Hi, we keep getting the same request from ROV operators: a three-finger jaw for the wrist of a work-class hydraulic arm, because their flat grippers let rope slide out. We'd build each one to order for a single customer, about 30 a year. The tips should open to at least 150 mm and squeeze with 1 kN at any opening. Rope up to 20 mm mustn't slip out past the ends, and it has to take standard 19 mm T-bar handles (ISO 13628-8). The arm lifts 120 kg, and pilots will hang all of it on one fingertip, or close with only one finger touching. It's for gripping, not for prying things apart.

The wrist is fixed. It has a 115 mm face, six M8 bolts from behind on a 90 mm circle (8 mm sticking out), and a 5 mm dowel hole on the same circle. Then comes a 45 H8 seat 11 mm deep, and behind it the arm's own 42 mm cylinder bore, clear to 55 mm below the face. Closing oil enters just below the seat and opening oil at the bottom: 207 bar above sea pressure, up to 2 l/min, locked by the arm's valve. I want it open or shut in a second, no more than 230 mm ahead of the wrist face, and under 6 kg. It works in sea water and silt down to 6,000 m. Deck crew must be able to fit it in one piece and grease it without taking it apart, and the oil side must arrive clean.

Aim for 4,000 euros each in material and shop time, with no more than 2,000 euros of tooling in total. We have the usual: welding, CNC mills and lathes, grinding, a press, and outside firms for castings, forgings, profile cutting, moulding, heat treatment and printing. Seals come from the catalogue.

# The design

### What the pilot can do to it

The wrist gives a 42 mm bore and 207 bar, so opening pushes with 20.7 × π/4 × 42² = 28.7 kN. Closing has only the ring round the rod. Three cases matter: both jaws share the closing pull, one jaw takes all of it, or 120 kg hangs on one tip. The last is 1,177 N × 0.181 m = 213 N m about a pivot.

### Fingers that cross

Rope escapes where fingertips merely meet. I therefore make the three fingers from two jaws: one ends in a single blade, the other in a fork, and the blade closes through the fork. The tips begin to cross when each jaw is 14° from shut. A 20 mm rope on the first tooth holds each jaw only about 8° open, so it is already enclosed.

One fixed and one moving jaw would be simpler. For a 150 mm opening, though, the moving jaw must swing about 80°. At 2 l/min the piston moves 24 mm in a second, which leaves a lever of only 14 mm. The pivot bush (9 mm radius) and the heel bearing (8 mm to its end) already need 17 mm. Both jaws move instead, 42° each, and the tips open to 170 mm.

### Stroke, lever and rod

The stroke is about 0.8 of the lever, so one second allows a lever of 30 mm. I take 25 mm. The pivots then sit 41 mm from the centre line, and their 14 mm pins just stay inside the body's round; with a 30 mm lever they would break out of it. The stroke is 19.9 mm.

With 15% allowed for friction, 1 kN at the tips needs 16.3 kN of pull at the worst angle. A 28 mm rod leaves 15.9 kN, which is too little. A 25 mm rod gives 20.7 × π/4 × (42² − 25²) = 18.5 kN and still has 6.2 mm of wall round the bolt hole in its end.

### From a straight pull to a swing

An actuation plate on the rod's end carries two 11 mm pins, one for each jaw. Each pin turns in two bronze bearings, whose flat sides slide in slots in the jaw's heel and so take up the arc of the lever. Links would do the same job. They would add a second pin joint to each jaw and about 20 mm of length, which would use up nearly all of the 230 mm.

After the grease grooves are cut, each bearing's flat has about 11.6 × 7 = 81 mm². In a shared grip it carries 57 to 67 MPa. Stalled while opening, it carries about 103 MPa. When one jaw takes the whole closing pull, it carries twice the shared load, up to 134 MPa. These are wear parts.

### The joint on the rod

When one jaw takes the whole pull, the force acts 16 mm off the rod's axis. One M12 × 1.25 bolt on the centre line holds the plate, and a tongue on the rod stops it turning. A torque of 145 N m gives 60 kN of preload, or 60,000 / 92 = 650 MPa in the thread. That calls for 17-4PH with a yield of 1,000 MPa. The rod's thread starts 31 mm deep, so a long shank takes up the bending when the plate tilts.

### Pivots open to the sea

With one jaw wide open and taking all the pull on a T-bar, a pivot sees about 30 kN. The 14 mm pin then bends to about 650 MPa. Two flanged bushes in each jaw carry the load at about 64 MPa, and their flanges also centre the 37 mm jaw in the 45 mm slot. I leave out seals, since silt would get past them in time. Fresh grease pushes the dirt out instead.

### Hands for rope and handles

The blade is 13 mm thick in a 14 mm gap, with prongs of 11.5 mm. With 120 kg pulling sideways on one prong, its root sees 1,177 × 54 / 463 = about 140 MPa in bending, plus some twist from the hooked tip. Each jaw has 17 grooves at 6 mm pitch, a cross notch whose rounded lips seat the 19 mm bar, and a flute for the stem.

### Two steels, no tooling

In a one-sided pull the edges of the heel slot and pin bore should bed in even at a yield of 700 MPa, which rules out annealed 316 and ordinary duplex. The loaded steel pieces are listed as stainless steel 420. All but the centre bolt, actuation plate and pivot pins, which are of 17-4PH, are ordered as S165M (EN 1.4418 +QT900), a martensitic stainless. It suits sea water and comes tempered to 700 MPa, so nothing is hardened after cutting. Titanium would be lighter, but steel already meets the mass limit for less money. The bronze is listed as phosphor bronze and ordered as aluminium bronze CW307G.

Cast jaws would spend the tooling money and still need every bore and slot machined. At 30 a year the jaws are profile-cut from 45 mm plate and milled. The heel pockets and the fork end in the arc of an 80 mm disc cutter. The plate is milled; the body, piston, pins, bushes, bearings, bolt and discs start on the lathe. Pins and rod are ground.

### The wrist's cylinder, closed by the jaw

The body is the head of the arm's cylinder, so the jaw needs no barrel, ports or hoses. Its spigot fits the 45 mm seat with an O-ring and backup ring, and a 38 mm nose lets the closing oil past. From the sea inward the rod meets a double-lip wiper, two guide bands and two seals, all from the catalogue.

At the open stop each M8 bolt sees 28.7 / 6 = 4.8 kN, plus 1.8 kN from the payload. At 22 N m its preload is 13.7 kN. Two of the six threads run out into the jaw slot, where the floor is 8.5 mm thick. The bolts reach 8 mm and stay clear of the jaws.

An acetal cap pushes over the spigot's O-ring for transport and shields the piston over its whole stroke. Tape closes its 3 mm vent for travel and is peeled off before the cap is pulled, so that air can get in.

### Building and greasing it

Seals and dowel go into the body, and the sealed piston is pushed through from behind. On the bench, the bushed jaws are laid over the plate's ears, then the actuation pins and bearings are fitted. This group slides into the slot as one. Pivot pins, discs and screws follow, and the centre bolt is tightened through the open jaws.

A flush nipple in the back of each jaw feeds the space between its bushes. Channels along the inside of the body's cheeks, open at the front, let a needle reach the heel bearings and let water flush the heels.

### Check against the brief

- **Opening:** met, 170 mm.
- **Squeeze at the tips:** met by calculation, 1.1 kN at the worst angle.
- **Rope:** met; the tips have crossed before a 20 mm rope is gripped on the teeth.
- **T-bar:** to be tested. The stem may touch the flute's edges at the front lip.
- **120 kg on one tip:** missed. The oil holds it with 8.5 of its 18.5 kN, but I estimate up to 670 MPa in the actuation plate. In 17-4PH that leaves 1,000 / 670 = 1.5, and a lifted load wants a factor of about two. All 18.5 kN on one of its pins could bring 670 × 18.5 / 8.5 = 1,460 MPa, well past yield, so the plate needs a larger section, sized for that pull. Its 21.6 mm width already fills the 23 mm heel pockets. It can only grow along the rod, which shifts the bolt's head or the rod's end, so the plate, its mass and the bolted joint have to be worked out together.
- **One finger touching:** missed, and the weakest point. I expect the edges of the heel slot and pin bore to bed in, half of the rod's end face to lift, and about 650 MPa in the pivot pin and 930 in the bolt's thread. The pivot pins are therefore of 17-4PH, which gives them 1,000 / 650 = 1.5, where S165M would leave 700 / 650 = 1.1. That is against yield only: their fatigue in sea water has still to be worked out, and may call for thicker pins. The actuation plate is too weak for this pull, as reckoned above. The bolted joint and the bedded edges have to be worked out again for repeated one-sided pulls; a thicker bolt would thin the rod's wall.
- **Wrist:** met. The spigot, bolts and dowel suit its face, and the piston reaches 52.3 mm of the 55 mm.
- **Time:** met, 19.9 mm at 20 mm/s, using 1.7 l/min.
- **Length:** met, 208 mm at the longest.
- **Mass:** met, 5.1 kg.
- **6,000 m and silt:** to be tested, also for pitting of the pivot pins, actuation plate and centre bolt, since 17-4PH resists sea water less well than S165M. The oil pressure is relative to the sea, and the pivots are open to it.
- **Fitting in one piece, greasing on deck:** met by the layout.
- **Clean oil side:** to be tested. The cap covers it, and its vent is taped for travel.
- **Cost:** not costed. Bar and plate stock, catalogue seals and the absence of dies or patterns serve it. Before release, material and shop time must be priced against the 4,000 euros, and any fixtures against the 2,000.

Three more weak spots stay open. The heel bearings will wear, and how fast has to be tested. The rod's guide bands may reach about 107 MPa in a one-sided stall, where about 100 is good for sliding, so they have to be wider, and the gland must make room. The pin discs' edges stand nearly 4 mm outside the body's round, where rope may catch; the buyer has yet to say whether they may. Forcing the jaw open against one blocked finger is outside its rating.

The model below doesn't have the larger actuation plate, the reworked bolted joint or the wider guide bands yet. All three hold up release, and the first jaw is load-tested with them before it is delivered.

design.py (build123d, millimetres) builds the pieces and their assembly, and ends with product, the parts list, where each made piece names the folder of its shop programs. Its other words: bodies: what moves as one, the first standing still; joins: how the copies of a body hold; joints: a tree, each at 0 in the pose drawn; flexible: thin and springy; stops: copies that meet at the end of a range; loops: pins that close a linkage; order: each copy with the way it comes from, and how far; show: about six seconds of the product at work; stands: false if it is held, hung or bolted down; mounted: what a wall, door or bench holds; part_of: the larger machine; yearly: how many are made in a year; spec: the ratings, loads, sizes and flows of such a product; drives: what moves each axis; tools: tool points with their payload.

FILE: design.py
"""Three-finger subsea manipulator jaw: one oil piston swings a blade through a fork."""
from math import asin, atan2, cos, degrees, hypot, pi, radians, sin, sqrt, tan

from build123d import *


# Skeleton. X runs from the body's front face toward the wrist; the pins lie along Y.
PIVOT_X, PIVOT_Z = 26, 41
POSE, FULL_OPEN = 22, 42  # each jaw's angle from shut: as it stands, and with the tips 170 apart
DRIVE_X, DRIVE_Z = 21, 16  # actuation pins
LEVER = PIVOT_Z - DRIVE_Z
HEEL_LEAN = POSE - degrees(atan2(PIVOT_X - DRIVE_X, LEVER))  # a shut jaw's heel slot leans back by this
LEAD_IN = 20  # cones that a seal passes
EDGE, BREAK = 0.5, 0.3  # chamfers
TAP_MOUTH = 0.2  # chamfer of tapped holes
RUN = 0.04  # play of pins in their bores

# Body
BODY_D, BODY_L, NOSE_R = 115, 52.5, 9
BODY_H, CROWN_R = 110, 105  # top and bottom are eased behind the jaws
SEAM_XS, SEAM_W, SEAM_DEPTH = (8.5, 46.5), 0.5, 0.3
SLOT_W, SLOT_DEPTH = 45, 44
RECESS_X, RECESS_W, RECESS_H, RECESS_R = 46.5, 42, 74, 8.5  # room in the slot's floor for the heels of the shut jaws
KEYWAY_R, KEYWAY_Y, KEYWAY_CHAMFER, KEYWAY_CORNER = 9.5, 25.5, 2, 2.5  # ways in the cheeks, by which the heels are flushed and greased
POCKET_R, POCKET_Y, POCKET_FILLET = 16.5, 27.5, 1.5

# Wrist face. The cylinder is the wrist's own: its bore takes the piston, its seat takes the spigot, and its oil ways feed both sides.
# Six M8 bolts, A4-80 at 22 N m, pass through the wrist's flange and go 8 deep into the body, so the jaw is fitted in one piece.
BOLT_COUNT, BOLT_CIRCLE, BOLT_D, BOLT_PITCH, BOLT_TAP_DEPTH, BOLT_DRILL_DEPTH = 6, 90, 8, 1.25, 11, 14  # to suit the wrist
DOWEL_D, DOWEL_L, DOWEL_IN, DOWEL_SEAT = 5, 10, 5.5, 4.98  # on the bolt circle
SEAT_D, SPIGOT_PLAY, SPIGOT_L = 45, 0.04, 21  # H8/f7
SPIGOT_NOSE_D, SPIGOT_NOSE_L, SPIGOT_LEAD, GLAND_LEAD = 38, 11, 1.5, 1  # the closing oil passes round the nose
STATIC_GROOVE_D, STATIC_GROOVE_W, STATIC_GROOVE_AT, BACKUP_W = 40.8, 4.6, 2, 1.4

# Piston and seals: grooves after ISO 6195, ISO 7425 and ISO 10766. From the sea inward the gland has a wiper, two guide bands and two seals.
BAR = 207  # above the pressure of the sea
BORE_D, ROD_D, METAL_GAP = 42, 25, 0.3
CORD, SEAL_W, SEAL_T, SEAL_DEPTH = 2.62, 3.2, 1.6, 3.75
BAND_T, ROD_BAND_W, PISTON_BAND_W, RING_PLAY = 1.55, 4, 4, 0.1
WIPER_D, WIPER_W, WIPER_MOUTH_D, WIPER_LIP = 31, 4, 27.5, 0.5
ROD_O_RING, PISTON_O_RING, SPIGOT_O_RING = 28.24, 32.99, 39.34  # bores of AS568-122, -125 and -129
O_RING_STRETCH = 1.03  # in the grooves of piston and spigot
BAND_SLIT, BACKUP_SLIT = 1.5, 0.2
LAND, BAND_LAND, SEAL_LAND = 1.2, 1.7, 1.8  # between grooves; the thickest backs a seal
WIPER_X = RECESS_X + LAND
ROD_BAND_XS = tuple(WIPER_X + WIPER_W + LAND + i * (ROD_BAND_W + BAND_LAND) for i in range(2))
ROD_SEAL_XS = tuple(ROD_BAND_XS[-1] + ROD_BAND_W + LAND + i * (SEAL_W + SEAL_LAND) for i in range(2))
PISTON_L = SEAL_LAND + SEAL_W + PISTON_BAND_W + 2 * LAND
TONGUE_W, TONGUE_H, TONGUE_PLAY, ROD_LEAD = 16, 2.2, 0.1, 2.5  # the cone for the seals begins behind the tongue
ROD_PILOT_DEPTH, ROD_TAP_DEPTH, ROD_DRILL_DEPTH = 31, 49, 53  # the pilot bore centres the bolt's shank; the thread lies deep, where the bolt is least bent

# Transport cap: it is pushed over the spigot's O-ring, shields the piston, and is pulled off before the jaw goes on the arm
CAP_D, CAP_L, CAP_R = 67, 55, 6
CAP_BORE, CAP_DEPTH, CAP_VENT_D = 45.2, 53, 3  # clear of the piston over its whole stroke

# Actuation plate, its pins and bearings, and the centre bolt
PLATE_W, EAR_R, PLATE_BACK, PLATE_SLOT_DEPTH = 21.6, 9, 12.5, 2
PLATE_FRONT, PLATE_FILLET, PLATE_CORNER_R, PLATE_CORNER_Z = -7, 5.5, 4, 10  # the web ties the ears together beside the bolt's collar
PLATE_SEAT, PLATE_SEAT_D, PLATE_HOLE = -3, 18.5, 12.5
DRIVE_PIN_D, DRIVE_PIN_L, DRIVE_PIN_SNUG = 11, 44.5, 0.01  # its middle is a greased push fit in the ear, its ends run; the body's cheeks keep it in
BLOCK_W, BLOCK_H, BLOCK_R, BLOCK_L, BLOCK_PLAY = 15, 16, 1.5, 7.4, 0.08  # wear parts
BLOCK_FLANGE_D, BLOCK_FLANGE_T = 24, 3.8
GREASE_D, GREASE_RING_W, GREASE_FLUTE_D, GREASE_DEPTH = 2, 1.5, 1.5, 0.5  # from the flange's rim, round the pin and along each flat
GREASE_X = (BLOCK_W + GREASE_FLUTE_D) / 2 - GREASE_DEPTH
GREASE_HOLE_L = BLOCK_FLANGE_D / 2 + GREASE_X + GREASE_FLUTE_D / 2
HEX_AF, HEX_D, HEX_H, HEX_CHAMFER_D, COLLAR_D, COLLAR_H = 13, 15, 6, 12.6, 17.5, 4
CENTRE_D, CENTRE_PITCH, CENTRE_L, CENTRE_THREAD_L, CENTRE_POINT, CENTRE_FILLET = 12, 1.25, 60, 17.5, 1, 0.6
SHANK_D, SHANK_L = PLATE_HOLE - 2 * RUN, 17.5  # fits plate and rod, and takes the side load

# Pivots: open to the sea; fresh grease drives the old out through the bushes.
# Each pin's shoulder is drawn against the far cheek, which holds it still; its near end stands proud, so that no cheek is drawn in.
PIN_D, PIN_TAP_DEPTH, PIN_DRILL_DEPTH = 14, 14, 17
PIN_STUB_D, PIN_STUB_L, PIN_PROUD, PIN_RELIEF_W, PIN_RELIEF_DEPTH = 12, 4.6, 0.3, 1, 0.2
PIN_END, PIN_SHOULDER = POCKET_Y + PIN_PROUD, -SLOT_W / 2
BUSH_D, BUSH_L, BUSH_PRESS, BUSH_LEAD, BUSH_FLANGE_D, BUSH_FLANGE_T = 18, 14, 0.05, 1, 23, 3.8
BUSH_BORE = 14.06  # as turned: pressing in closes it by 0.04
DISC_D, DISC_T, DISC_SINK_D, DISC_HOLE = 22.5, 4.5, 14, 6.6
SCREW_D, SCREW_L, SCREW_HEAD_D, SCREW_KEY = 6, 16, 13.44, 4  # ISO 10642
SCREW_SUNK = (DISC_SINK_D - SCREW_HEAD_D) / 2

# Jaws, drawn shut: origin on the pivot, X toward the tip, Y away from the centre line
JAW_W, JAW_CHAMFER = 37, 0.8
FACE_Y, BACK_Y = -PIVOT_Z, -15
BOSS_R, SPUR_AT, SPUR_R, HUMP_AT, HUMP_R = 15, (-2.5, 12.5), 4, (-9.5, -19), 35
WAIST_X, WAIST_R, BACK_R, CLAW_R = 70, 80, 77, 51
TIP_X, TIP_Y, TIP_R = 159, -79, 3.5
NOTCH_X, NOTCH_R, NOTCH_DEPTH, FRONT_LIP_R, REAR_LIP_R = 37.3, 7.5, 6.5, 4, 3  # a 19 mm T-bar (ISO 13628-8) seats on the lips
GROOVE_COUNT, GROOVE_X, GROOVE_PITCH, GROOVE_DEPTH = 17, 65, 6, 1.6
ROOT_GROOVES, BLADE_GROOVES = range(6), range(8, GROOVE_COUNT)  # of the finger jaw: behind its step, and ahead of it
GROOVE_R = 1.6  # root of the grooves
FLUTE_R, FLUTE_DEPTH, FLUTE_FROM, FINGER_FLUTE_TO, FORK_FLUTE_TO = 8, 4.5, 40, 103, 110
FLUTE_CHAMFER = 1.3
FLUTE_W = 2 * sqrt(FLUTE_R ** 2 - (FLUTE_R - FLUTE_DEPTH + FLUTE_CHAMFER) ** 2)  # under the chamfers
BLADE_T, STEP_X, STEP_LEAN, STEP_R = 13, 99.5, 40, 6
FORK_GAP, FORK_ROOT_AT = 14, (145, -22)
FINGER_CHAMFER_FROM, BLADE_RUN_OUT = (29, 5), 1  # degrees along back and claw at which the blade's chamfers run out, and in what radius
FORK_CHAMFER_FROM, FORK_RUN_OUT = (29, 16), 6  # the same inside the fork
HEEL_R, HEEL_BACK, HEEL_CORNER_R = 40.5, -20, 7
HEEL_SLOT_DEPTH, HEEL_SLOT_ROOT_R, HEEL_SLOT_R, HEEL_SLOT_END = 8, 6, 2.2, 0.15  # one in each side; the wide radius lies where the wall is most bent
HAUNCH_Y, HAUNCH_R = -16, 12  # backs the heel's wall, which carries the closing force
HEEL_POCKET_W, HEEL_POCKET_AT, SAW_R = 23, (-24, -48), 40  # heel pocket and fork end in the arc of a disc cutter
NIPPLE_ANGLE, NIPPLE_BORE = 41, 8.2
NIPPLE_D, NIPPLE_PRESS, NIPPLE_L, NIPPLE_HEAD_D, NIPPLE_HEAD_H, NIPPLE_SEAT = 6, 0.08, 4, 8, 1.5, 11.7  # DIN 3405, over the knurl of its shank

CLAW_AT = (TIP_X - sqrt((CLAW_R + TIP_R) ** 2 - (TIP_Y - FACE_Y + CLAW_R) ** 2), FACE_Y - CLAW_R)
BACK_AT = (TIP_X - sqrt((BACK_R - TIP_R) ** 2 - (TIP_Y - BACK_Y + BACK_R) ** 2), BACK_Y - BACK_R)
AXIS_Z = PIVOT_Z + BACK_AT[0] * sin(radians(POSE)) + BACK_AT[1] * cos(radians(POSE)) + BACK_R


def rod_travel(angle):
    """How far the rod stands ahead of its drawn place with the jaws open by this angle."""
    return LEVER * (tan(radians(angle - HEEL_LEAN)) - tan(radians(POSE - HEEL_LEAN)))


def heel_reach(angle):
    """From a pivot to its actuation pin with the jaws open by this angle."""
    return LEVER / cos(radians(angle - HEEL_LEAN))


ROD_END_X = DRIVE_X + PLATE_BACK - PLATE_SLOT_DEPTH
ROD_L = BODY_L + SPIGOT_L + rod_travel(FULL_OPEN) - ROD_END_X  # fully open, the piston meets the spigot
PISTON_SEAL_AT = ROD_L + SEAL_LAND
PISTON_BAND_AT = PISTON_SEAL_AT + SEAL_W + LAND
HEEL_SLOT_FROM = LEVER - BLOCK_H / 2 + BLOCK_R - HEEL_SLOT_END - HEEL_SLOT_ROOT_R
HEEL_SLOT_TO = heel_reach(FULL_OPEN) + BLOCK_H / 2 - BLOCK_R + HEEL_SLOT_END + HEEL_SLOT_R
TAPER = tan(radians(LEAD_IN))
START = (Align.MIN, Align.MIN)
STANDING = (Align.CENTER, Align.CENTER, Align.MIN)
SIDES = (Rot(0, 0, 0), Rot(0, 180, 0))


def polar(r, angle, about=(0, 0)):
    return about[0] + r * cos(radians(angle)), about[1] + r * sin(radians(angle))


def round_outline(circles):
    """A face bounded clockwise by arcs of these circles (x, y, r) and their tangents; r < 0 is hollow."""
    normals = []
    for (xa, ya, ra), (xb, yb, rb) in zip(circles, circles[1:] + circles[:1]):
        ratio = (ra - rb) / hypot(xb - xa, yb - ya)
        ratio = round(ratio) if abs(ratio) > 1 - 1e-9 else ratio
        normals.append(degrees(atan2(yb - ya, xb - xa)) + 90 - degrees(asin(ratio)))
    with BuildSketch(mode=Mode.PRIVATE) as outline:
        with BuildLine():
            for i, (x, y, r) in enumerate(circles):
                come, go = normals[i - 1], normals[i]
                turn = -((come - go) % 360) if r > 0 else (go - come) % 360
                end = polar(r, go, (x, y))
                ThreePointArc(polar(r, come, (x, y)), polar(r, come + turn / 2, (x, y)), end)
                *centre, radius = circles[(i + 1) % len(circles)]
                if (Vector(polar(radius, go, centre)) - Vector(end)).length > 1e-6:
                    Line(end, polar(radius, go, centre))
        make_face()
    return outline.sketch


def bolt_places():
    return [polar(BOLT_CIRCLE / 2, (i + 0.5) * 360 / BOLT_COUNT) for i in range(BOLT_COUNT)]


def slot_outline():
    """The jaw slot with the two keyways, in the body's Y and Z."""
    with BuildSketch(mode=Mode.PRIVATE) as slot:
        Rectangle(SLOT_W, BODY_D + 20)
        SlotCenterToCenter(2 * KEYWAY_Y, 2 * KEYWAY_R)
        fillet([v for v in slot.vertices() if abs(abs(v.X) - SLOT_W / 2) < 1e-6 and abs(v.Y) < 2 * KEYWAY_R], KEYWAY_CORNER)
    return slot.sketch


def recess_outline(more=0):
    with BuildSketch(mode=Mode.PRIVATE) as recess:
        RectangleRounded(RECESS_W + 2 * more, RECESS_H + 2 * more, RECESS_R + more)
    return recess.sketch


def pin_pocket():
    """Above its floor on Z = 0, round the pin and open toward +Y."""
    with BuildPart(mode=Mode.PRIVATE) as pocket:
        with BuildSketch():
            with Locations((0, POCKET_R)):
                SlotCenterToCenter(2 * POCKET_R, 2 * POCKET_R, rotation=90)
        extrude(amount=BODY_D / 2)
        fillet(pocket.faces().sort_by(Axis.Z)[0].edges(), POCKET_FILLET)
    return pocket.part


def make_body():
    r, end, bore = BODY_D / 2, BODY_L + SPIGOT_L, (ROD_D + METAL_GAP) / 2
    spigot, nose = (SEAT_D - SPIGOT_PLAY) / 2, end - SPIGOT_NOSE_L
    with BuildPart() as body:
        with BuildSketch() as section:
            Polygon((0, bore), (end - GLAND_LEAD, bore), (end, bore + GLAND_LEAD * TAPER), (end, SPIGOT_NOSE_D / 2 - EDGE), (end - EDGE, SPIGOT_NOSE_D / 2),
                    (nose, SPIGOT_NOSE_D / 2), (nose, spigot - SPIGOT_LEAD * TAPER), (nose - SPIGOT_LEAD, spigot), (BODY_L, spigot),
                    (BODY_L, r - EDGE), (BODY_L - EDGE, r), (0, r), align=None)
            fillet(section.vertices().group_by(Axis.X)[0].sort_by(Axis.Y)[-1], NOSE_R)
            with Locations(*[(x, r) for x in SEAM_XS]):
                Rectangle(SEAM_W, 2 * SEAM_DEPTH, mode=Mode.SUBTRACT)
            with Locations((BODY_L + STATIC_GROOVE_AT, STATIC_GROOVE_D / 2)):
                Rectangle(STATIC_GROOVE_W, SEAL_DEPTH, align=START, mode=Mode.SUBTRACT)
            with Locations(*[(x, ROD_D / 2) for x in ROD_SEAL_XS]):
                Rectangle(SEAL_W, SEAL_DEPTH, align=START, mode=Mode.SUBTRACT)
            with Locations(*[(x, ROD_D / 2) for x in ROD_BAND_XS]):
                Rectangle(ROD_BAND_W, BAND_T, align=START, mode=Mode.SUBTRACT)
            with Locations((WIPER_X, 0)):
                Rectangle(WIPER_W, WIPER_D / 2, align=START, mode=Mode.SUBTRACT)
            Rectangle(WIPER_X, WIPER_MOUTH_D / 2, align=START, mode=Mode.SUBTRACT)
        revolve(axis=Axis.X)
        with BuildSketch(Plane.YZ):
            Circle(BODY_D)
            for side in (1, -1):
                with Locations((0, side * (BODY_H / 2 - CROWN_R))):
                    Circle(CROWN_R, mode=Mode.INTERSECT)
        extrude(amount=end, mode=Mode.INTERSECT)
        # jaw slot, its recess, and the keyways
        with BuildSketch(Plane.YZ):
            add(slot_outline())
        extrude(amount=SLOT_DEPTH, mode=Mode.SUBTRACT)
        with BuildSketch(Plane.YZ):
            add(recess_outline())
        extrude(amount=RECESS_X, mode=Mode.SUBTRACT)
        with BuildSketch(Plane.YZ):
            SlotCenterToCenter(2 * KEYWAY_Y, 2 * (KEYWAY_R + KEYWAY_CHAMFER))
        extrude(amount=2 * KEYWAY_CHAMFER, taper=45, mode=Mode.SUBTRACT)
        with BuildSketch(Plane.XY):
            Polygon((0, -SLOT_W / 2 - EDGE), (EDGE + 1, 1 - SLOT_W / 2), (EDGE + 1, SLOT_W / 2 - 1), (0, SLOT_W / 2 + EDGE), align=None)
        extrude(amount=r, both=True, mode=Mode.SUBTRACT)
        # pockets for the pin ends, and the pin bores
        for side, d in ((-1, PIN_D), (1, PIN_STUB_D)):
            with Locations(*[Plane((PIVOT_X, side * POCKET_Y, up * PIVOT_Z), x_dir=(-side * up, 0, 0), z_dir=(0, side, 0)) for up in (1, -1)]):
                add(pin_pocket(), mode=Mode.SUBTRACT)
                CounterSinkHole(d / 2, d / 2 + EDGE, POCKET_Y, 90)
        # threads for the wrist's bolts, and the dowel's hole
        with Locations(Plane.YZ.offset(BODY_L)):
            with Locations(*bolt_places()):
                add(tapped_hole(BOLT_D, BOLT_D - BOLT_PITCH, BOLT_TAP_DEPTH, BOLT_DRILL_DEPTH), mode=Mode.SUBTRACT)
            with Locations((BOLT_CIRCLE / 2, 0)):
                CounterSinkHole(DOWEL_SEAT / 2, DOWEL_D / 2 + EDGE, DOWEL_IN + EDGE, 90)
    return body.part


def jaw_circles():
    """The arcs of a jaw's outline, from the pivot over the back to the tip and home by the heel."""
    notch_y = FACE_Y + NOTCH_DEPTH - NOTCH_R

    def lip(r, side):
        return NOTCH_X + side * sqrt((NOTCH_R + r) ** 2 - (FACE_Y + r - notch_y) ** 2), FACE_Y + r, r

    corner_x = HEEL_BACK + HEEL_CORNER_R
    return [
        (0, 0, BOSS_R),
        (*SPUR_AT, SPUR_R),
        (*HUMP_AT, HUMP_R),
        (WAIST_X, WAIST_R + BACK_Y, -WAIST_R),
        (*BACK_AT, BACK_R),
        (TIP_X, TIP_Y, TIP_R),
        (*CLAW_AT, -CLAW_R),
        lip(FRONT_LIP_R, 1),
        (NOTCH_X, notch_y, -NOTCH_R),
        lip(REAR_LIP_R, -1),
        (0, 0, HEEL_R),
        (corner_x, -sqrt((HEEL_R - HEEL_CORNER_R) ** 2 - corner_x ** 2), HEEL_CORNER_R),
        (HEEL_BACK + HAUNCH_R, HAUNCH_Y, HAUNCH_R),
    ]


def jaw_outline():
    return round_outline(jaw_circles())


def groove_places():
    """The root of each groove, at even steps along the flat face and on round the claw."""
    places, root_r = [], CLAW_R + GROOVE_DEPTH
    for i in range(GROOVE_COUNT):
        x = GROOVE_X + i * GROOVE_PITCH
        turn = degrees(max(x - CLAW_AT[0], 0) / root_r)
        places.append(Location(polar(root_r, 90 - turn, (min(x, CLAW_AT[0]), CLAW_AT[1])), -turn))
    return places


def groove_outline(more=0):
    """One 90 degree groove, with its rounded root at the origin."""
    apex, half = GROOVE_R * (sqrt(2) - 1) + more * sqrt(2), GROOVE_PITCH / 2 - 0.2 + 3 * more
    with BuildSketch(mode=Mode.PRIVATE) as groove:
        Polygon((0, apex), (-half, apex - half), (half, apex - half), align=None)
        fillet(groove.vertices().sort_by(Axis.Y)[-1], GROOVE_R + more)
    return groove.sketch


def groove_chamfers(sides):
    """What breaks the edges of these grooves (number, half width of the jaw there) on both sides."""
    with BuildPart(mode=Mode.PRIVATE) as cutter:
        with BuildSketch():
            add(groove_outline(EDGE))
        extrude(amount=EDGE + BREAK, taper=45)
    places = groove_places()
    return [places[i] * side * Pos(0, 0, -half) * cutter.part for i, half in sides for side in SIDES]


def heel_slot_outline():
    corners = [(side * (BLOCK_W / 2 - r), y, r) for side, y, r in (
        (-1, -HEEL_SLOT_FROM - HEEL_SLOT_ROOT_R, HEEL_SLOT_ROOT_R), (1, -HEEL_SLOT_FROM - HEEL_SLOT_ROOT_R, HEEL_SLOT_ROOT_R),
        (1, HEEL_SLOT_R - HEEL_SLOT_TO, HEEL_SLOT_R), (-1, HEEL_SLOT_R - HEEL_SLOT_TO, HEEL_SLOT_R))]
    return round_outline(corners).rotate(Axis.Z, -HEEL_LEAN)


def jaw_plate(low, high):
    """The jaw's outline between two heights, with chamfered edges."""
    with BuildPart(mode=Mode.PRIVATE) as plate:
        with BuildSketch(Plane.XY.offset(low)):
            add(jaw_outline())
        extrude(amount=high - low)
        chamfer(plate.faces().filter_by(Plane.XY).edges(), JAW_CHAMFER)
    return plate.part


STEP_PLANE = Plane((STEP_X, FACE_Y, 0), x_dir=(*polar(1, -STEP_LEAN), 0), z_dir=(*polar(-1, 90 - STEP_LEAN), 0))
NIPPLE_PLANE = Plane((*polar(NIPPLE_SEAT, NIPPLE_ANGLE), 0), x_dir=(0, 0, 1), z_dir=(*polar(1, NIPPLE_ANGLE), 0))


def root_zone(angles):
    """All of a jaw that lies behind these places on its back and claw."""
    back, claw = 90 - angles[0], 90 - angles[1]
    with BuildSketch(mode=Mode.PRIVATE) as zone:
        Polygon((-HEEL_R, -2 * HEEL_R), polar(CLAW_R - 5, claw, CLAW_AT), polar(CLAW_R + 3, claw, CLAW_AT),
                polar(BACK_R - 5, back, BACK_AT), polar(BACK_R + 5, back, BACK_AT), (0, HEEL_R), (-HEEL_R, HEEL_R), align=None)
    return zone.sketch


def run_outs(angles, r, low, high):
    """The cones in which chamfers end, on faces that look up from high and down from low."""
    ends = (polar(BACK_R + r, 90 - angles[0], BACK_AT), polar(CLAW_R - r, 90 - angles[1], CLAW_AT))
    with BuildPart(mode=Mode.PRIVATE) as cones:
        with Locations(*[Pos(*end, z) * turn for end in ends for z, turn in ((high - JAW_CHAMFER, Rot()), (low + JAW_CHAMFER, Rot(180, 0, 0)))]):
            with Locations((0, 0, -BREAK)):
                Cone(r - BREAK, r + JAW_CHAMFER + 1, JAW_CHAMFER + 1 + BREAK, align=STANDING)
    return cones.part


def finished_jaw(blank, flute_to, groove_sides):
    """What both jaws have: teeth, flute, heel, pivot bore and grease way."""
    with BuildPart() as jaw:
        add(blank)
        with BuildSketch():
            with Locations(*groove_places()):
                add(groove_outline())
        extrude(amount=JAW_W, both=True, mode=Mode.SUBTRACT)
        with BuildSketch(Plane.XY.offset(JAW_W / 2), Plane.XY.offset(HEEL_SLOT_DEPTH - JAW_W / 2)):
            add(heel_slot_outline())
        extrude(amount=-HEEL_SLOT_DEPTH, mode=Mode.SUBTRACT)
        add(groove_chamfers(groove_sides), mode=Mode.SUBTRACT)
        flute_y = FACE_Y + FLUTE_DEPTH - FLUTE_R
        with BuildSketch():
            with Locations(((FLUTE_FROM + flute_to) / 2, flute_y)):
                SlotCenterToCenter(flute_to - FLUTE_FROM, 2 * FLUTE_R)
            split(bisect_by=Plane((0, flute_y, 0), z_dir=(0, -1, 0)))
        revolve(axis=Axis((0, flute_y, 0), (1, 0, 0)), mode=Mode.SUBTRACT)
        with BuildSketch(Plane(((FLUTE_FROM + flute_to) / 2, FACE_Y - FLUTE_CHAMFER, 0), x_dir=(1, 0, 0), z_dir=(0, 1, 0))):
            SlotCenterToCenter(flute_to - FLUTE_FROM, FLUTE_W + 4 * FLUTE_CHAMFER)
        extrude(amount=2 * FLUTE_CHAMFER + EDGE, taper=45, mode=Mode.SUBTRACT)
        with Locations(HEEL_POCKET_AT):
            Cylinder(SAW_R, HEEL_POCKET_W, mode=Mode.SUBTRACT)
        with Locations(Plane.XY.offset(JAW_W / 2), Plane.YX.offset(JAW_W / 2)):
            CounterSinkHole(BUSH_D / 2, BUSH_D / 2 + EDGE, JAW_W, 90)
        with Locations(NIPPLE_PLANE.offset(5)):
            CounterBoreHole(NIPPLE_D / 2, NIPPLE_BORE / 2, 5, NIPPLE_SEAT)
    return jaw.part


def make_finger_jaw():
    with BuildPart() as blank:
        add(jaw_plate(-JAW_W / 2, JAW_W / 2))
        with BuildSketch(STEP_PLANE):
            with Locations((TIP_X / 2, (BLADE_T + JAW_W) / 2), (TIP_X / 2, -(BLADE_T + JAW_W) / 2)):
                RectangleRounded(TIP_X, JAW_W, STEP_R)
        extrude(amount=TIP_X, both=True, mode=Mode.SUBTRACT)
        with BuildSketch():
            add(root_zone(FINGER_CHAMFER_FROM))
        extrude(amount=JAW_W, both=True, mode=Mode.INTERSECT)
        add(run_outs(FINGER_CHAMFER_FROM, BLADE_RUN_OUT, -BLADE_T / 2, BLADE_T / 2), mode=Mode.SUBTRACT)
        add(jaw_plate(-BLADE_T / 2, BLADE_T / 2))
    return finished_jaw(blank.part, FINGER_FLUTE_TO, [(i, JAW_W / 2) for i in ROOT_GROOVES] + [(i, BLADE_T / 2) for i in BLADE_GROOVES])


def make_fork_jaw():
    with BuildPart() as blank:
        with BuildSketch():
            add(jaw_outline())
            add(root_zone(FORK_CHAMFER_FROM), mode=Mode.INTERSECT)
        extrude(amount=FORK_GAP / 2 + 2 * JAW_CHAMFER, both=True)
        with Locations(FORK_ROOT_AT):
            Cylinder(SAW_R, FORK_GAP, mode=Mode.SUBTRACT)
        add(run_outs(FORK_CHAMFER_FROM, FORK_RUN_OUT, FORK_GAP / 2, -FORK_GAP / 2), mode=Mode.SUBTRACT)
        add(jaw_plate(FORK_GAP / 2, JAW_W / 2))
        add(jaw_plate(-JAW_W / 2, -FORK_GAP / 2))
    return finished_jaw(blank.part, FORK_FLUTE_TO, [(i, JAW_W / 2) for i in range(GROOVE_COUNT)])


def make_piston():
    """Origin on the rod's end."""
    rod, r, end = (ROD_D - RUN) / 2, (BORE_D - METAL_GAP) / 2, ROD_L + PISTON_L
    tip = rod - ROD_LEAD * TAPER
    with BuildPart() as piston:
        with BuildSketch():
            Polygon((0, 0), (end, 0), (end, r - EDGE), (end - EDGE, r), (ROD_L + BREAK, r), (ROD_L, r - BREAK), (ROD_L, rod),
                    (TONGUE_H + ROD_LEAD, rod), (TONGUE_H, tip), (0, tip), align=None)
            with Locations((PISTON_SEAL_AT, BORE_D / 2 - SEAL_DEPTH)):
                Rectangle(SEAL_W, SEAL_DEPTH, align=START, mode=Mode.SUBTRACT)
            with Locations((PISTON_BAND_AT, BORE_D / 2 - BAND_T)):
                Rectangle(PISTON_BAND_W, BAND_T, align=START, mode=Mode.SUBTRACT)
        revolve(axis=Axis.X)
        with BuildSketch(Plane.YZ):
            Rectangle(2 * ROD_D, 2 * ROD_D)
            Rectangle(TONGUE_W - TONGUE_PLAY, 2 * ROD_D, mode=Mode.SUBTRACT)
        extrude(amount=TONGUE_H, mode=Mode.SUBTRACT)
        with Locations(Plane.ZY):
            add(tapped_hole(CENTRE_D, CENTRE_D - CENTRE_PITCH, ROD_TAP_DEPTH, ROD_DRILL_DEPTH), mode=Mode.SUBTRACT)
            CounterSinkHole(PLATE_HOLE / 2, PLATE_HOLE / 2 + BREAK, ROD_PILOT_DEPTH, 90)
    return piston.part


def tapped_hole(d, drill_d, tap_depth, drill_depth):
    """A blind thread below Z = 0, with its chamfer and the 140 degree point of its drill."""
    r, core = d / 2, drill_d / 2
    with BuildPart(mode=Mode.PRIVATE) as hole:
        with BuildSketch(Plane.XZ):
            Polygon((0, 0), (0, -drill_depth - core * tan(radians(20))), (core, -drill_depth), (core, -tap_depth), (r, -tap_depth),
                    (r, -TAP_MOUTH), (r + TAP_MOUTH, 0), align=None)
        revolve(axis=Axis.Z)
    return hole.part


def plate_circles():
    fillet_x = PLATE_FRONT - PLATE_FILLET
    fillet_y = DRIVE_Z - sqrt((EAR_R + PLATE_FILLET) ** 2 - fillet_x ** 2)
    corner_x = PLATE_BACK - PLATE_CORNER_R
    return [
        (0, DRIVE_Z, EAR_R), (corner_x, PLATE_CORNER_Z, PLATE_CORNER_R), (corner_x, -PLATE_CORNER_Z, PLATE_CORNER_R),
        (0, -DRIVE_Z, EAR_R), (fillet_x, -fillet_y, -PLATE_FILLET), (fillet_x, fillet_y, -PLATE_FILLET),
    ]


def make_actuation_plate():
    """Origin midway between its pins, which lie along Z; X points to the rod."""
    with BuildPart() as plate:
        with BuildSketch():
            add(round_outline(plate_circles()))
        extrude(amount=PLATE_W / 2, both=True)
        chamfer(plate.faces().filter_by(Plane.XY).edges(), EDGE)
        for face in (Plane.XY, Plane.XY.rotated((180, 0, 0))):
            with Locations(face.offset(PLATE_W / 2)):
                with Locations((0, DRIVE_Z), (0, -DRIVE_Z)):
                    CounterSinkHole(DRIVE_PIN_D / 2, DRIVE_PIN_D / 2 + EDGE, PLATE_W, 90)
        with Locations(Plane.ZY.offset(EAR_R)):
            CounterBoreHole(PLATE_HOLE / 2, PLATE_SEAT_D / 2, EAR_R + PLATE_SEAT, EAR_R + PLATE_BACK)
        with Locations(Plane.ZY.offset(-PLATE_SEAT)):
            CounterSinkHole(PLATE_HOLE / 2, PLATE_HOLE / 2 + EDGE, PLATE_BACK, 90)
        with Locations((PLATE_BACK, 0, 0)):
            Box(2 * PLATE_SLOT_DEPTH, 4 * DRIVE_Z, TONGUE_W, mode=Mode.SUBTRACT)
    return plate.part


def make_actuation_pin():
    with BuildPart() as pin:
        Cylinder((DRIVE_PIN_D - RUN) / 2, DRIVE_PIN_L)
        chamfer(pin.edges().filter_by(GeomType.CIRCLE), EDGE)
        Cylinder((DRIVE_PIN_D - DRIVE_PIN_SNUG) / 2, PLATE_W)
    return pin.part


def block_outline(more=0):
    with BuildSketch(mode=Mode.PRIVATE) as block:
        RectangleRounded(BLOCK_W - BLOCK_PLAY + 2 * more, BLOCK_H + 2 * more, BLOCK_R + more)
    return block.sketch


def make_actuation_bearing():
    """The flange stands on Z = 0; the block below it slides along Y, and the grease hole faces +X."""
    with BuildPart() as bearing:
        Cylinder(BLOCK_FLANGE_D / 2, BLOCK_FLANGE_T, align=STANDING)
        chamfer(bearing.edges().filter_by(GeomType.CIRCLE), EDGE)
        with BuildSketch():
            add(block_outline())
        extrude(amount=-BLOCK_L)
        chamfer(bearing.faces().sort_by(Axis.Z)[0].edges(), BREAK)
        with Locations(Plane.XY.offset(BLOCK_FLANGE_T), Plane.YX.offset(BLOCK_L)):
            CounterSinkHole(DRIVE_PIN_D / 2, DRIVE_PIN_D / 2 + BREAK, BLOCK_L + BLOCK_FLANGE_T, 90)
        # grease ways
        with Locations((0, 0, BLOCK_FLANGE_T / 2)):
            Cylinder(DRIVE_PIN_D / 2 + GREASE_DEPTH, GREASE_RING_W, mode=Mode.SUBTRACT)
        with Locations(Plane((BLOCK_FLANGE_D / 2, 0, BLOCK_FLANGE_T / 2), z_dir=(1, 0, 0))):
            Hole(GREASE_D / 2, GREASE_HOLE_L)
        with Locations(Plane.YX.offset(BLOCK_L)):
            with Locations((0, GREASE_X), (0, -GREASE_X)):
                Hole(GREASE_FLUTE_D / 2, BLOCK_L + BLOCK_FLANGE_T / 2)
    return bearing.part


def make_centre_bolt():
    """Origin under the collar; the shank points to -Z."""
    neck, top, slope = HEX_CHAMFER_D / 2, COLLAR_H + HEX_H, tan(radians(30))
    with BuildPart() as bolt:
        with BuildSketch(Plane.XZ):
            Polygon((0, -CENTRE_L), (CENTRE_D / 2 - CENTRE_POINT, -CENTRE_L), (CENTRE_D / 2, CENTRE_POINT - CENTRE_L),
                    (CENTRE_D / 2, -SHANK_L - EDGE), (SHANK_D / 2, -SHANK_L), (SHANK_D / 2, 0), (COLLAR_D / 2, 0),
                    (COLLAR_D / 2, COLLAR_H - EDGE), (COLLAR_D / 2 - EDGE, COLLAR_H), (HEX_D / 2, COLLAR_H),
                    (HEX_D / 2, top - (HEX_D / 2 - neck) * slope), (neck, top), (0, top), align=None)
        revolve(axis=Axis.Z)
        fillet(bolt.edges().filter_by(GeomType.CIRCLE).filter_by_position(Axis.Z, 0, 0).sort_by(SortBy.RADIUS)[0], CENTRE_FILLET)
        with BuildSketch(Plane.XY.offset(COLLAR_H)):
            Circle(HEX_D)
            RegularPolygon(HEX_AF / 2, 6, major_radius=False, mode=Mode.SUBTRACT)
        extrude(amount=HEX_H, mode=Mode.SUBTRACT)
    return bolt.part


def make_pivot_pin():
    """Origin midway between the cheeks; the stub points to -Z."""
    r, stub, tip = (PIN_D - RUN) / 2, (PIN_STUB_D - RUN) / 2, PIN_SHOULDER - PIN_STUB_L
    with BuildPart() as pin:
        with BuildSketch(Plane.XZ):
            Polygon((0, tip), (stub - EDGE, tip), (stub, tip + EDGE), (stub, PIN_SHOULDER), (r - BREAK, PIN_SHOULDER), (r, PIN_SHOULDER + BREAK),
                    (r, PIN_END - BREAK), (r - BREAK, PIN_END), (0, PIN_END), align=None)
            with Locations((stub - PIN_RELIEF_DEPTH, PIN_SHOULDER - PIN_RELIEF_W)):
                Rectangle(EDGE, PIN_RELIEF_W, align=START, mode=Mode.SUBTRACT)
        revolve(axis=Axis.Z)
        with Locations(Plane.XY.offset(PIN_END), Plane.YX.offset(-tip)):
            add(tapped_hole(SCREW_D, SCREW_D - 1, PIN_TAP_DEPTH, PIN_DRILL_DEPTH), mode=Mode.SUBTRACT)
    return pin.part


def make_pivot_bush():
    """The flange, which is the jaw's thrust washer, stands on Z = 0."""
    r, bore, flange = (BUSH_D + BUSH_PRESS) / 2, BUSH_BORE / 2, BUSH_FLANGE_D / 2
    with BuildPart() as bush:
        with BuildSketch(Plane.XZ):
            Polygon((bore + EDGE, -BUSH_L), (r - BUSH_LEAD * TAPER, -BUSH_L), (r, BUSH_LEAD - BUSH_L), (r, 0), (flange, 0), (flange, BUSH_FLANGE_T - EDGE),
                    (flange - EDGE, BUSH_FLANGE_T), (bore + EDGE, BUSH_FLANGE_T), (bore, BUSH_FLANGE_T - EDGE), (bore, EDGE - BUSH_L), align=None)
        revolve(axis=Axis.Z)
    return bush.part


def make_pin_disc():
    with BuildPart() as disc:
        Cylinder(DISC_D / 2, DISC_T, align=STANDING)
        chamfer(disc.edges().filter_by(GeomType.CIRCLE), BREAK)
        with Locations((0, 0, DISC_T)):
            CounterSinkHole(DISC_HOLE / 2, DISC_SINK_D / 2, DISC_T, 90)
    return disc.part


def make_transport_cap():
    """Origin in its mouth."""
    r, bore = CAP_D / 2, CAP_BORE / 2
    with BuildPart() as cap:
        with BuildSketch() as section:
            Polygon((0, bore + SPIGOT_LEAD * TAPER), (SPIGOT_LEAD, bore), (CAP_DEPTH, bore), (CAP_DEPTH, CAP_VENT_D / 2), (CAP_L, CAP_VENT_D / 2),
                    (CAP_L, r), (EDGE, r), (0, r - EDGE), align=None)
            fillet(section.vertices().group_by(Axis.X)[-1].sort_by(Axis.Y)[-1], CAP_R)
        revolve(axis=Axis.X)
    return cap.part


# Bought parts
def make_pin_screw():
    cone = (SCREW_HEAD_D - SCREW_D) / 2
    with BuildPart() as screw:
        with BuildSketch(Plane.XZ):
            Polygon((0, 0), (0, -SCREW_L), (SCREW_D / 2 - 0.6, -SCREW_L), (SCREW_D / 2, 0.6 - SCREW_L), (SCREW_D / 2, -cone), (SCREW_HEAD_D / 2, 0), align=None)
        revolve(axis=Axis.Z)
        with BuildSketch():
            RegularPolygon(SCREW_KEY / 2, 6, major_radius=False)
        extrude(amount=-2.6, mode=Mode.SUBTRACT)
        CounterSinkHole(1, 0.72 * SCREW_KEY, 1.5, 110)
    return screw.part


def make_rod_wiper():
    """Its heel lies in the groove, below Z = 0; the scraping lip stands above it, and the inner lip holds the grease in."""
    rod, heel, top, bottom = (ROD_D - RUN) / 2, WIPER_D / 2, -RING_PLAY, RING_PLAY - WIPER_W
    with BuildPart() as wiper:
        with BuildSketch(Plane.XZ):
            Polygon((rod, LAND), (rod + WIPER_LIP, LAND), (WIPER_MOUTH_D / 2 - RING_PLAY, top), (heel, top), (heel, bottom), (heel - 2 * WIPER_LIP, bottom),
                    ((rod + heel) / 2, -WIPER_W / 2), (rod + 2 * WIPER_LIP, bottom), (rod, bottom), (rod + WIPER_LIP, -WIPER_W / 3), align=None)
        revolve(axis=Axis.Z)
    return wiper.part


def make_dowel():
    with BuildPart() as dowel:
        Cylinder(DOWEL_D / 2, DOWEL_L, align=STANDING)
        chamfer(dowel.edges().filter_by(GeomType.CIRCLE), BREAK)
    return dowel.part


def make_grease_nipple():
    """Flush funnel type, driven in; origin under its head."""
    with BuildPart() as nipple:
        Cylinder(NIPPLE_HEAD_D / 2, NIPPLE_HEAD_H, align=STANDING)
        with BuildSketch():
            Circle((NIPPLE_D + NIPPLE_PRESS) / 2)
        extrude(amount=-NIPPLE_L)
        with Locations((0, 0, NIPPLE_HEAD_H)):
            CounterSinkHole(1, NIPPLE_D / 2, NIPPLE_HEAD_H + NIPPLE_L, 120)
        with Locations((0, 0, -0.2)):
            Sphere(1.2)
    return nipple.part


def make_ring(bore, outside, width, slit=0):
    """A seal ring, or a slit guide band or backup ring, with its middle on Z = 0."""
    with BuildPart() as ring:
        with BuildSketch():
            Circle(outside / 2)
            Circle(bore / 2, mode=Mode.SUBTRACT)
            if slit:
                Rectangle(outside, slit, align=(Align.MIN, Align.CENTER), mode=Mode.SUBTRACT)
        extrude(amount=width / 2, both=True)
    return ring.part


def make_o_ring(bore):
    with BuildPart() as ring:
        Torus((bore + CORD) / 2, CORD / 2)
    return ring.part


# Places
CENTRE = Pos(0, 0, AXIS_Z)
HALVES = (CENTRE, CENTRE * Rot(180, 0, 0))  # upper and lower
JAW_PLACES = [half * Plane((PIVOT_X, 0, PIVOT_Z), x_dir=(-cos(radians(POSE)), 0, sin(radians(POSE))), z_dir=(0, 1, 0)).location for half in HALVES]
PIN_PLACES = [CENTRE * Pos(PIVOT_X, 0, up * PIVOT_Z) * Rot(90, 0, 0) for up in (1, -1)]
DISC_PLACES = [pin * side * Pos(0, 0, end) for pin in PIN_PLACES for side, end in zip(SIDES, (PIN_END, POCKET_Y))]  # near, far
BLOCK_PLACE = Location(polar(heel_reach(POSE), -90 - HEEL_LEAN), -HEEL_LEAN)


def on_axis(x, y=0, z=0):
    """A place at x with Z pointing forward, to the tips."""
    return CENTRE * Pos(x, y, z) * Rot(0, -90, 0)

if __name__ == "__main__":
    pivot_pin, pivot_bush, pin_disc, pin_screw = make_pivot_pin(), make_pivot_bush(), make_pin_disc(), make_pin_screw()
    actuation_pin, bearing, nipple = make_actuation_pin(), make_actuation_bearing(), make_grease_nipple()
    rod_seal = make_ring(ROD_D - RUN, ROD_D + 2 * SEAL_T, SEAL_W - 2 * RING_PLAY)
    rod_band = make_ring(ROD_D, ROD_D + 2 * BAND_T, ROD_BAND_W - RING_PLAY, BAND_SLIT)
    piston_seal = make_ring(BORE_D - 2 * SEAL_T, BORE_D, SEAL_W - 2 * RING_PLAY)
    piston_band = make_ring(BORE_D - 2 * BAND_T, BORE_D - RUN, PISTON_BAND_W - RING_PLAY, BAND_SLIT)
    backup_ring = make_ring(STATIC_GROOVE_D, SEAT_D, BACKUP_W, BACKUP_SLIT)
    rod_o_ring = make_o_ring(ROD_O_RING)
    static_x = BODY_L + STATIC_GROOVE_AT
    assembly = Compound(children=[
        CENTRE * make_body(),  # Body-1
        JAW_PLACES[0] * make_finger_jaw(),  # Finger jaw-1
        JAW_PLACES[1] * make_fork_jaw(),  # Fork jaw-1
        CENTRE * Pos(BODY_L, 0, 0) * make_transport_cap(),  # Transport cap-1
        CENTRE * Pos(ROD_END_X, 0, 0) * make_piston(),  # Piston-1
        CENTRE * Pos(DRIVE_X, 0, 0) * Rot(90, 0, 0) * make_actuation_plate(),  # Actuation plate-1
        on_axis(DRIVE_X + PLATE_SEAT) * make_centre_bolt(),  # Centre bolt-1
        *[half * Pos(DRIVE_X, 0, DRIVE_Z) * Rot(90, 0, 0) * actuation_pin for half in HALVES],  # Actuation pin
        *[jaw * BLOCK_PLACE * Rot(turn, 0, 0) * Pos(0, 0, (JAW_W + RING_PLAY) / 2) * bearing for jaw in JAW_PLACES for turn in (0, 180)],  # Actuation bearing
        *[jaw * side * Pos(0, 0, JAW_W / 2) * pivot_bush for jaw in JAW_PLACES for side in SIDES],  # Pivot bush
        *[jaw * NIPPLE_PLANE.location * nipple for jaw in JAW_PLACES],  # Grease nipple
        *[place * pivot_pin for place in PIN_PLACES],  # Pivot pin
        *[place * pin_disc for place in DISC_PLACES],  # Pin disc
        *[place * Pos(0, 0, DISC_T - SCREW_SUNK) * Rot(0, 0, 30) * pin_screw for place in DISC_PLACES],  # Pin screw
        on_axis(BODY_L - DOWEL_IN + DOWEL_L, BOLT_CIRCLE / 2) * make_dowel(),  # Dowel-1
        on_axis(WIPER_X) * make_rod_wiper(),  # Rod wiper-1
        *[on_axis(x + SEAL_W / 2) * rod_seal for x in ROD_SEAL_XS],  # Rod seal
        *[on_axis(x + SEAL_W / 2) * rod_o_ring for x in ROD_SEAL_XS],  # Rod O-ring
        *[on_axis(x + ROD_BAND_W / 2) * rod_band for x in ROD_BAND_XS],  # Rod guide band
        on_axis(ROD_END_X + PISTON_SEAL_AT + SEAL_W / 2) * piston_seal,  # Piston seal-1
        on_axis(ROD_END_X + PISTON_SEAL_AT + SEAL_W / 2) * make_o_ring(PISTON_O_RING * O_RING_STRETCH),  # Piston O-ring-1
        on_axis(ROD_END_X + PISTON_BAND_AT + PISTON_BAND_W / 2) * piston_band,  # Piston band-1
        on_axis(static_x + BACKUP_W / 2) * backup_ring,  # Backup ring-1
        on_axis(static_x + (BACKUP_W + STATIC_GROOVE_W) / 2) * make_o_ring(SPIGOT_O_RING * O_RING_STRETCH),  # Spigot O-ring-1
    ])


def copies(name, *numbers):
    return [f"{name}-{n}" for n in numbers]


def point(place, x=0, y=0, z=0):
    return list((place * Pos(x, y, z)).position)


def way(place, x=0, y=0, z=0):
    return list((place * Pos(x, y, z)).position - place.position)


STEEL = "stainless steel 420"
STEEL_STOCK = "S165M, EN 1.4418 +QT900"  # for sea water; bought hardened and tempered to about 30 HRC and a yield of 700 MPa or more
STRONG_STOCK = "17-4PH, EN 1.4542 +P1070"  # centre bolt, actuation plate and pivot pins: a yield of 1,000 MPa or more
DISC_STEEL = "stainless steel 316"
ACETAL = "acetal (POM)"
BRONZE = "phosphor bronze"
BRONZE_STOCK = "aluminium bronze CW307G"
OPEN_FORCE = round(BAR / 10 * pi / 4 * BORE_D ** 2, -2)
CLOSE_FORCE = round(BAR / 10 * pi / 4 * (BORE_D ** 2 - ROD_D ** 2), -2)
GRIP_TORQUE = round(0.85 * CLOSE_FORCE / 2 * LEVER, -4)  # N mm on each jaw, after friction
JAWS = ("Finger jaw-1", "Fork jaw-1")
STROKE = (rod_travel(0), rod_travel(FULL_OPEN))
FRONT, REAR, NEAR, FAR = [-1, 0, 0], [1, 0, 0], [0, -1, 0], [0, 1, 0]
BAND = {"material": "phenolic laminate", "finish": "#6b4a2b plastic", "flexible": True}
FASTENER = {"material": "stainless steel 316", "finish": "stainless steel"}  # screws are class A4-80


def jaw_group(name, jaw, n):
    return {"group": name, "steps": [
        {"put": [jaw]},
        {"put": [f"Pivot bush-{2 * n - 1}"], "from": way(JAW_PLACES[n - 1], z=1), "travel": 20},
        {"put": [f"Pivot bush-{2 * n}"], "from": way(JAW_PLACES[n - 1], z=-1), "travel": 20},
        {"put": [f"Grease nipple-{n}"], "from": way(JAW_PLACES[n - 1] * NIPPLE_PLANE.location, z=1), "travel": 12}]}


product = {
    "name": "Three-finger subsea manipulator jaw",
    "yearly": 30,
    "part_of": "ROV manipulator arm",
    "stands": False,
    "mounted": ["Body-1"],  # on the wrist's flange, by the six threads in its rear face
    "pieces": {
        "Body": {"folder": "body", "material": STEEL, "finish": "stainless steel"},
        "Finger jaw": {"folder": "finger_jaw", "material": STEEL, "finish": "stainless steel"},
        "Fork jaw": {"folder": "fork_jaw", "material": STEEL, "finish": "stainless steel"},
        "Transport cap": {"folder": "transport_cap", "material": ACETAL, "finish": "#1e1e20 plastic"},
        "Piston": {"folder": "piston", "material": STEEL, "finish": "stainless steel",
                   "threads": [{"male": False, "d": CENTRE_D, "pitch": CENTRE_PITCH, "from": [ROD_PILOT_DEPTH, 0, 0], "to": [ROD_TAP_DEPTH, 0, 0]}]},
        "Actuation plate": {"folder": "actuation_plate", "material": STEEL, "finish": "stainless steel"},
        "Centre bolt": {"folder": "centre_bolt", "material": STEEL, "finish": "stainless steel",
                        "threads": [{"male": True, "d": CENTRE_D, "pitch": CENTRE_PITCH, "from": [0, 0, -CENTRE_L], "to": [0, 0, CENTRE_THREAD_L - CENTRE_L]}]},
        "Actuation pin": {"folder": "actuation_pin", "material": STEEL, "finish": "stainless steel"},
        "Actuation bearing": {"folder": "actuation_bearing", "material": BRONZE, "finish": "bronze"},
        "Pivot bush": {"folder": "pivot_bush", "material": BRONZE, "finish": "bronze"},
        "Pivot pin": {"folder": "pivot_pin", "material": STEEL, "finish": "stainless steel"},
        "Pin disc": {"folder": "pin_disc", "material": DISC_STEEL, "finish": "stainless steel"},
        "Pin screw": {"bought": f"ISO10642 M{SCREW_D}x{SCREW_L}", **FASTENER},
        "Dowel": {"bought": f"ISO2338 {DOWEL_D}x{DOWEL_L}", **FASTENER},
        "Grease nipple": {"bought": "flush drive-in grease nipple 6, DIN 3405, knurled shank, stainless", "grams": 1, **FASTENER},
        "Rod wiper": {"bought": "polyurethane double-lip rod wiper 25 x 31 x 4, ISO 6195 C", "material": "TPU", "finish": "#2f7f86 rubber", "grams": 1},
        "Rod seal": {"bought": "polyurethane rod seal ring 25, ISO 7425-2, 400 bar", "material": "TPU", "finish": "#2f7f86 rubber", "grams": 0.5},
        "Rod O-ring": {"bought": f"ORING {ROD_O_RING}x{CORD}", "material": "rubber NBR", "finish": "black rubber"},
        "Rod guide band": {"bought": "split guide band 25 x 28.1 x 3.9, fabric laminate, ISO 10766", "grams": 0.65, **BAND},
        "Piston seal": {"bought": "polyurethane piston seal ring 42, ISO 7425-1, 400 bar", "material": "TPU", "finish": "#2f7f86 rubber", "grams": 0.7},
        "Piston O-ring": {"bought": f"ORING {PISTON_O_RING}x{CORD}", "material": "rubber NBR", "finish": "black rubber"},
        "Piston band": {"bought": "split guide band 42 x 38.9 x 3.9, fabric laminate, ISO 10766", "grams": 1, **BAND},
        "Backup ring": {"bought": "split backup ring 40.8 x 45 x 1.4, PTFE", "material": "PTFE", "finish": "white plastic", "grams": 0.8, "flexible": True},
        "Spigot O-ring": {"bought": f"ORING {SPIGOT_O_RING}x{CORD}", "material": "rubber NBR", "finish": "black rubber"},
    },
    "bodies": {
        "body": ["Body-1", "Transport cap-1"],
        "piston": ["Piston-1", "Actuation plate-1", "Centre bolt-1", *copies("Actuation pin", 1, 2), "Piston seal-1", "Piston O-ring-1", "Piston band-1"],
        "finger jaw": ["Finger jaw-1", *copies("Pivot bush", 1, 2), "Grease nipple-1"],
        "fork jaw": ["Fork jaw-1", *copies("Pivot bush", 3, 4), "Grease nipple-2"],
        "finger bearings": copies("Actuation bearing", 1, 2),
        "fork bearings": copies("Actuation bearing", 3, 4),
    },
    "joins": [
        *[[bush, "Finger jaw-1", "press"] for bush in copies("Pivot bush", 1, 2) + ["Grease nipple-1"]],
        *[[bush, "Fork jaw-1", "press"] for bush in copies("Pivot bush", 3, 4) + ["Grease nipple-2"]],
        ["Dowel-1", "Body-1", "press"],
        ["Transport cap-1", "Spigot O-ring-1", "press"],  # a push fit, by hand
        # medium-strength threadlocker, which a key undoes
        *[[f"Pin screw-{n}", f"Pivot pin-{(n + 1) // 2}", "glue"] for n in range(1, 5)],
        ["Centre bolt-1", "Piston-1", "glue"],
    ],
    "joints": [
        {"name": "piston", "type": "slide", "on": "body", "moves": "piston", "at": point(CENTRE, BODY_L), "axis": FRONT, "range": list(STROKE)},
        *[{"name": name, "type": "hinge", "on": "body", "moves": f"{name} jaw", "at": point(jaw), "axis": way(jaw, z=1), "range": [-POSE, FULL_OPEN - POSE]}
          for name, jaw in zip(("finger", "fork"), JAW_PLACES)],
        *[{"name": f"{name} heel", "type": "slide", "on": f"{name} jaw", "moves": f"{name} bearings", "at": point(jaw * BLOCK_PLACE),
           "axis": way(jaw * BLOCK_PLACE, y=-1), "range": [LEVER - heel_reach(POSE), heel_reach(FULL_OPEN) - heel_reach(POSE)]}
          for name, jaw in zip(("finger", "fork"), JAW_PLACES)],
    ],
    "loops": [{"between": [f"{name} bearings", "piston"], "at": point(jaw * BLOCK_PLACE), "axis": FAR} for name, jaw in zip(("finger", "fork"), JAW_PLACES)],
    "stops": [
        {"joint": "piston", "at": STROKE[0], "between": ["Finger jaw-1", "Fork jaw-1"]},
        {"joint": "piston", "at": STROKE[1], "between": ["Piston-1", "Body-1"]},
    ],
    # Supply: oil at 207 bar from the arm's jaw valve, through the rolling wrist; the jaw has no hoses, ports or electrics.
    # The body is the head of the wrist's cylinder. Oil between spigot and piston closes the jaws; oil behind the piston opens them.
    # The valve traps the oil to hold the grip. The piston pulls with its rated force and no more; it pushes with OPEN_FORCE.
    "drives": [{"joint": "piston", "by": ["Body-1", "Piston-1"], "rated": CLOSE_FORCE, "peak": CLOSE_FORCE, "speed": 20}],
    "tools": [{"on": "Fork jaw-1", "at": point(JAW_PLACES[1], TIP_X, TIP_Y), "payload_kg": 120}],  # what the arm lifts at full reach
    "order": [
        {"put": ["Body-1"]},
        {"put": ["Rod wiper-1"], "from": FRONT, "travel": 55},
        {"put": copies("Rod guide band", 1, 2), "from": REAR, "travel": 25},
        {"put": copies("Rod O-ring", 1, 2), "from": REAR, "travel": 25},
        {"put": copies("Rod seal", 1, 2), "from": REAR, "travel": 25},
        {"put": ["Backup ring-1"], "from": REAR, "travel": 25},
        {"put": ["Spigot O-ring-1"], "from": REAR, "travel": 25},
        {"put": ["Dowel-1"], "from": REAR, "travel": 25},
        {"group": "sealed piston", "steps": [
            {"put": ["Piston-1"]},
            {"put": ["Piston O-ring-1"], "from": FRONT, "travel": 65},
            {"put": ["Piston seal-1"], "from": FRONT, "travel": 65},
            {"put": ["Piston band-1"], "from": REAR, "travel": 12}]},
        {"put": ["@sealed piston"], "from": REAR, "travel": 50},  # the gland is packed with grease first
        jaw_group("bushed finger", "Finger jaw-1", 1),
        jaw_group("bushed fork", "Fork jaw-1", 2),
        {"group": "claw", "steps": [
            {"put": ["Actuation plate-1"]},
            {"put": ["@bushed finger"], "from": [0, 0, 1], "travel": 40},
            {"put": ["@bushed fork"], "from": [0, 0, -1], "travel": 40},
            {"put": copies("Actuation pin", 1, 2), "from": NEAR, "travel": 50},
            {"put": copies("Actuation bearing", 1, 4), "from": FAR, "travel": 20},  # grease holes toward the tips
            {"put": copies("Actuation bearing", 2, 3), "from": NEAR, "travel": 20}]},
        {"put": ["@claw"], "from": FRONT, "travel": 55},
        {"put": copies("Pivot pin", 1, 2), "from": NEAR, "travel": 90},
        {"put": copies("Pin disc", 1, 3), "from": NEAR, "travel": 35},
        {"put": copies("Pin disc", 2, 4), "from": FAR, "travel": 35},
        {"put": copies("Pin screw", 1, 3), "from": NEAR, "travel": 45},
        {"put": copies("Pin screw", 2, 4), "from": FAR, "travel": 45},
        {"put": ["Centre bolt-1"], "from": FRONT, "travel": 100},  # 145 N m, for a preload of 60 kN, through the open jaws
        {"put": ["Transport cap-1"], "from": REAR, "travel": 50},  # then its vent is taped for travel
    ],
    "show": [
        {"move": {"piston": STROKE[1]}, "seconds": 1.2},
        {"move": {"piston": STROKE[0]}, "seconds": 2},
        {"move": {"piston": STROKE[1]}, "seconds": 1.8},
        {"move": {"piston": 0}, "seconds": 1},
    ],
    "spec": {
        "grams": 5100,
        "size": [263, BODY_D, None],
        "mates": [["Body-1", f"PCD {BOLT_CIRCLE}"], ["Body-1", f"M{BOLT_D}"]],
        "work": [{"drive": "piston", "by": "fluid", "out": name, "travel": FULL_OPEN, "newtons": GRIP_TORQUE, "rated": CLOSE_FORCE} for name in ("finger", "fork")],
        "loads": [
            {"in": "Body-1", "bar": BAR},
            {"joint": "piston", "newtons": OPEN_FORCE},
            *[{"on": name, "newtons": round(GRIP_TORQUE / GROOVE_X, -2), "way": way(jaw, y=1), "at": point(jaw, GROOVE_X, FACE_Y)} for name, jaw in zip(JAWS, JAW_PLACES)],
            *[{"on": name, "newtons": round(GRIP_TORQUE / TIP_X, -2), "way": way(jaw, y=1), "at": point(jaw, TIP_X, TIP_Y)} for name, jaw in zip(JAWS, JAW_PLACES)],
        ],
    },
}
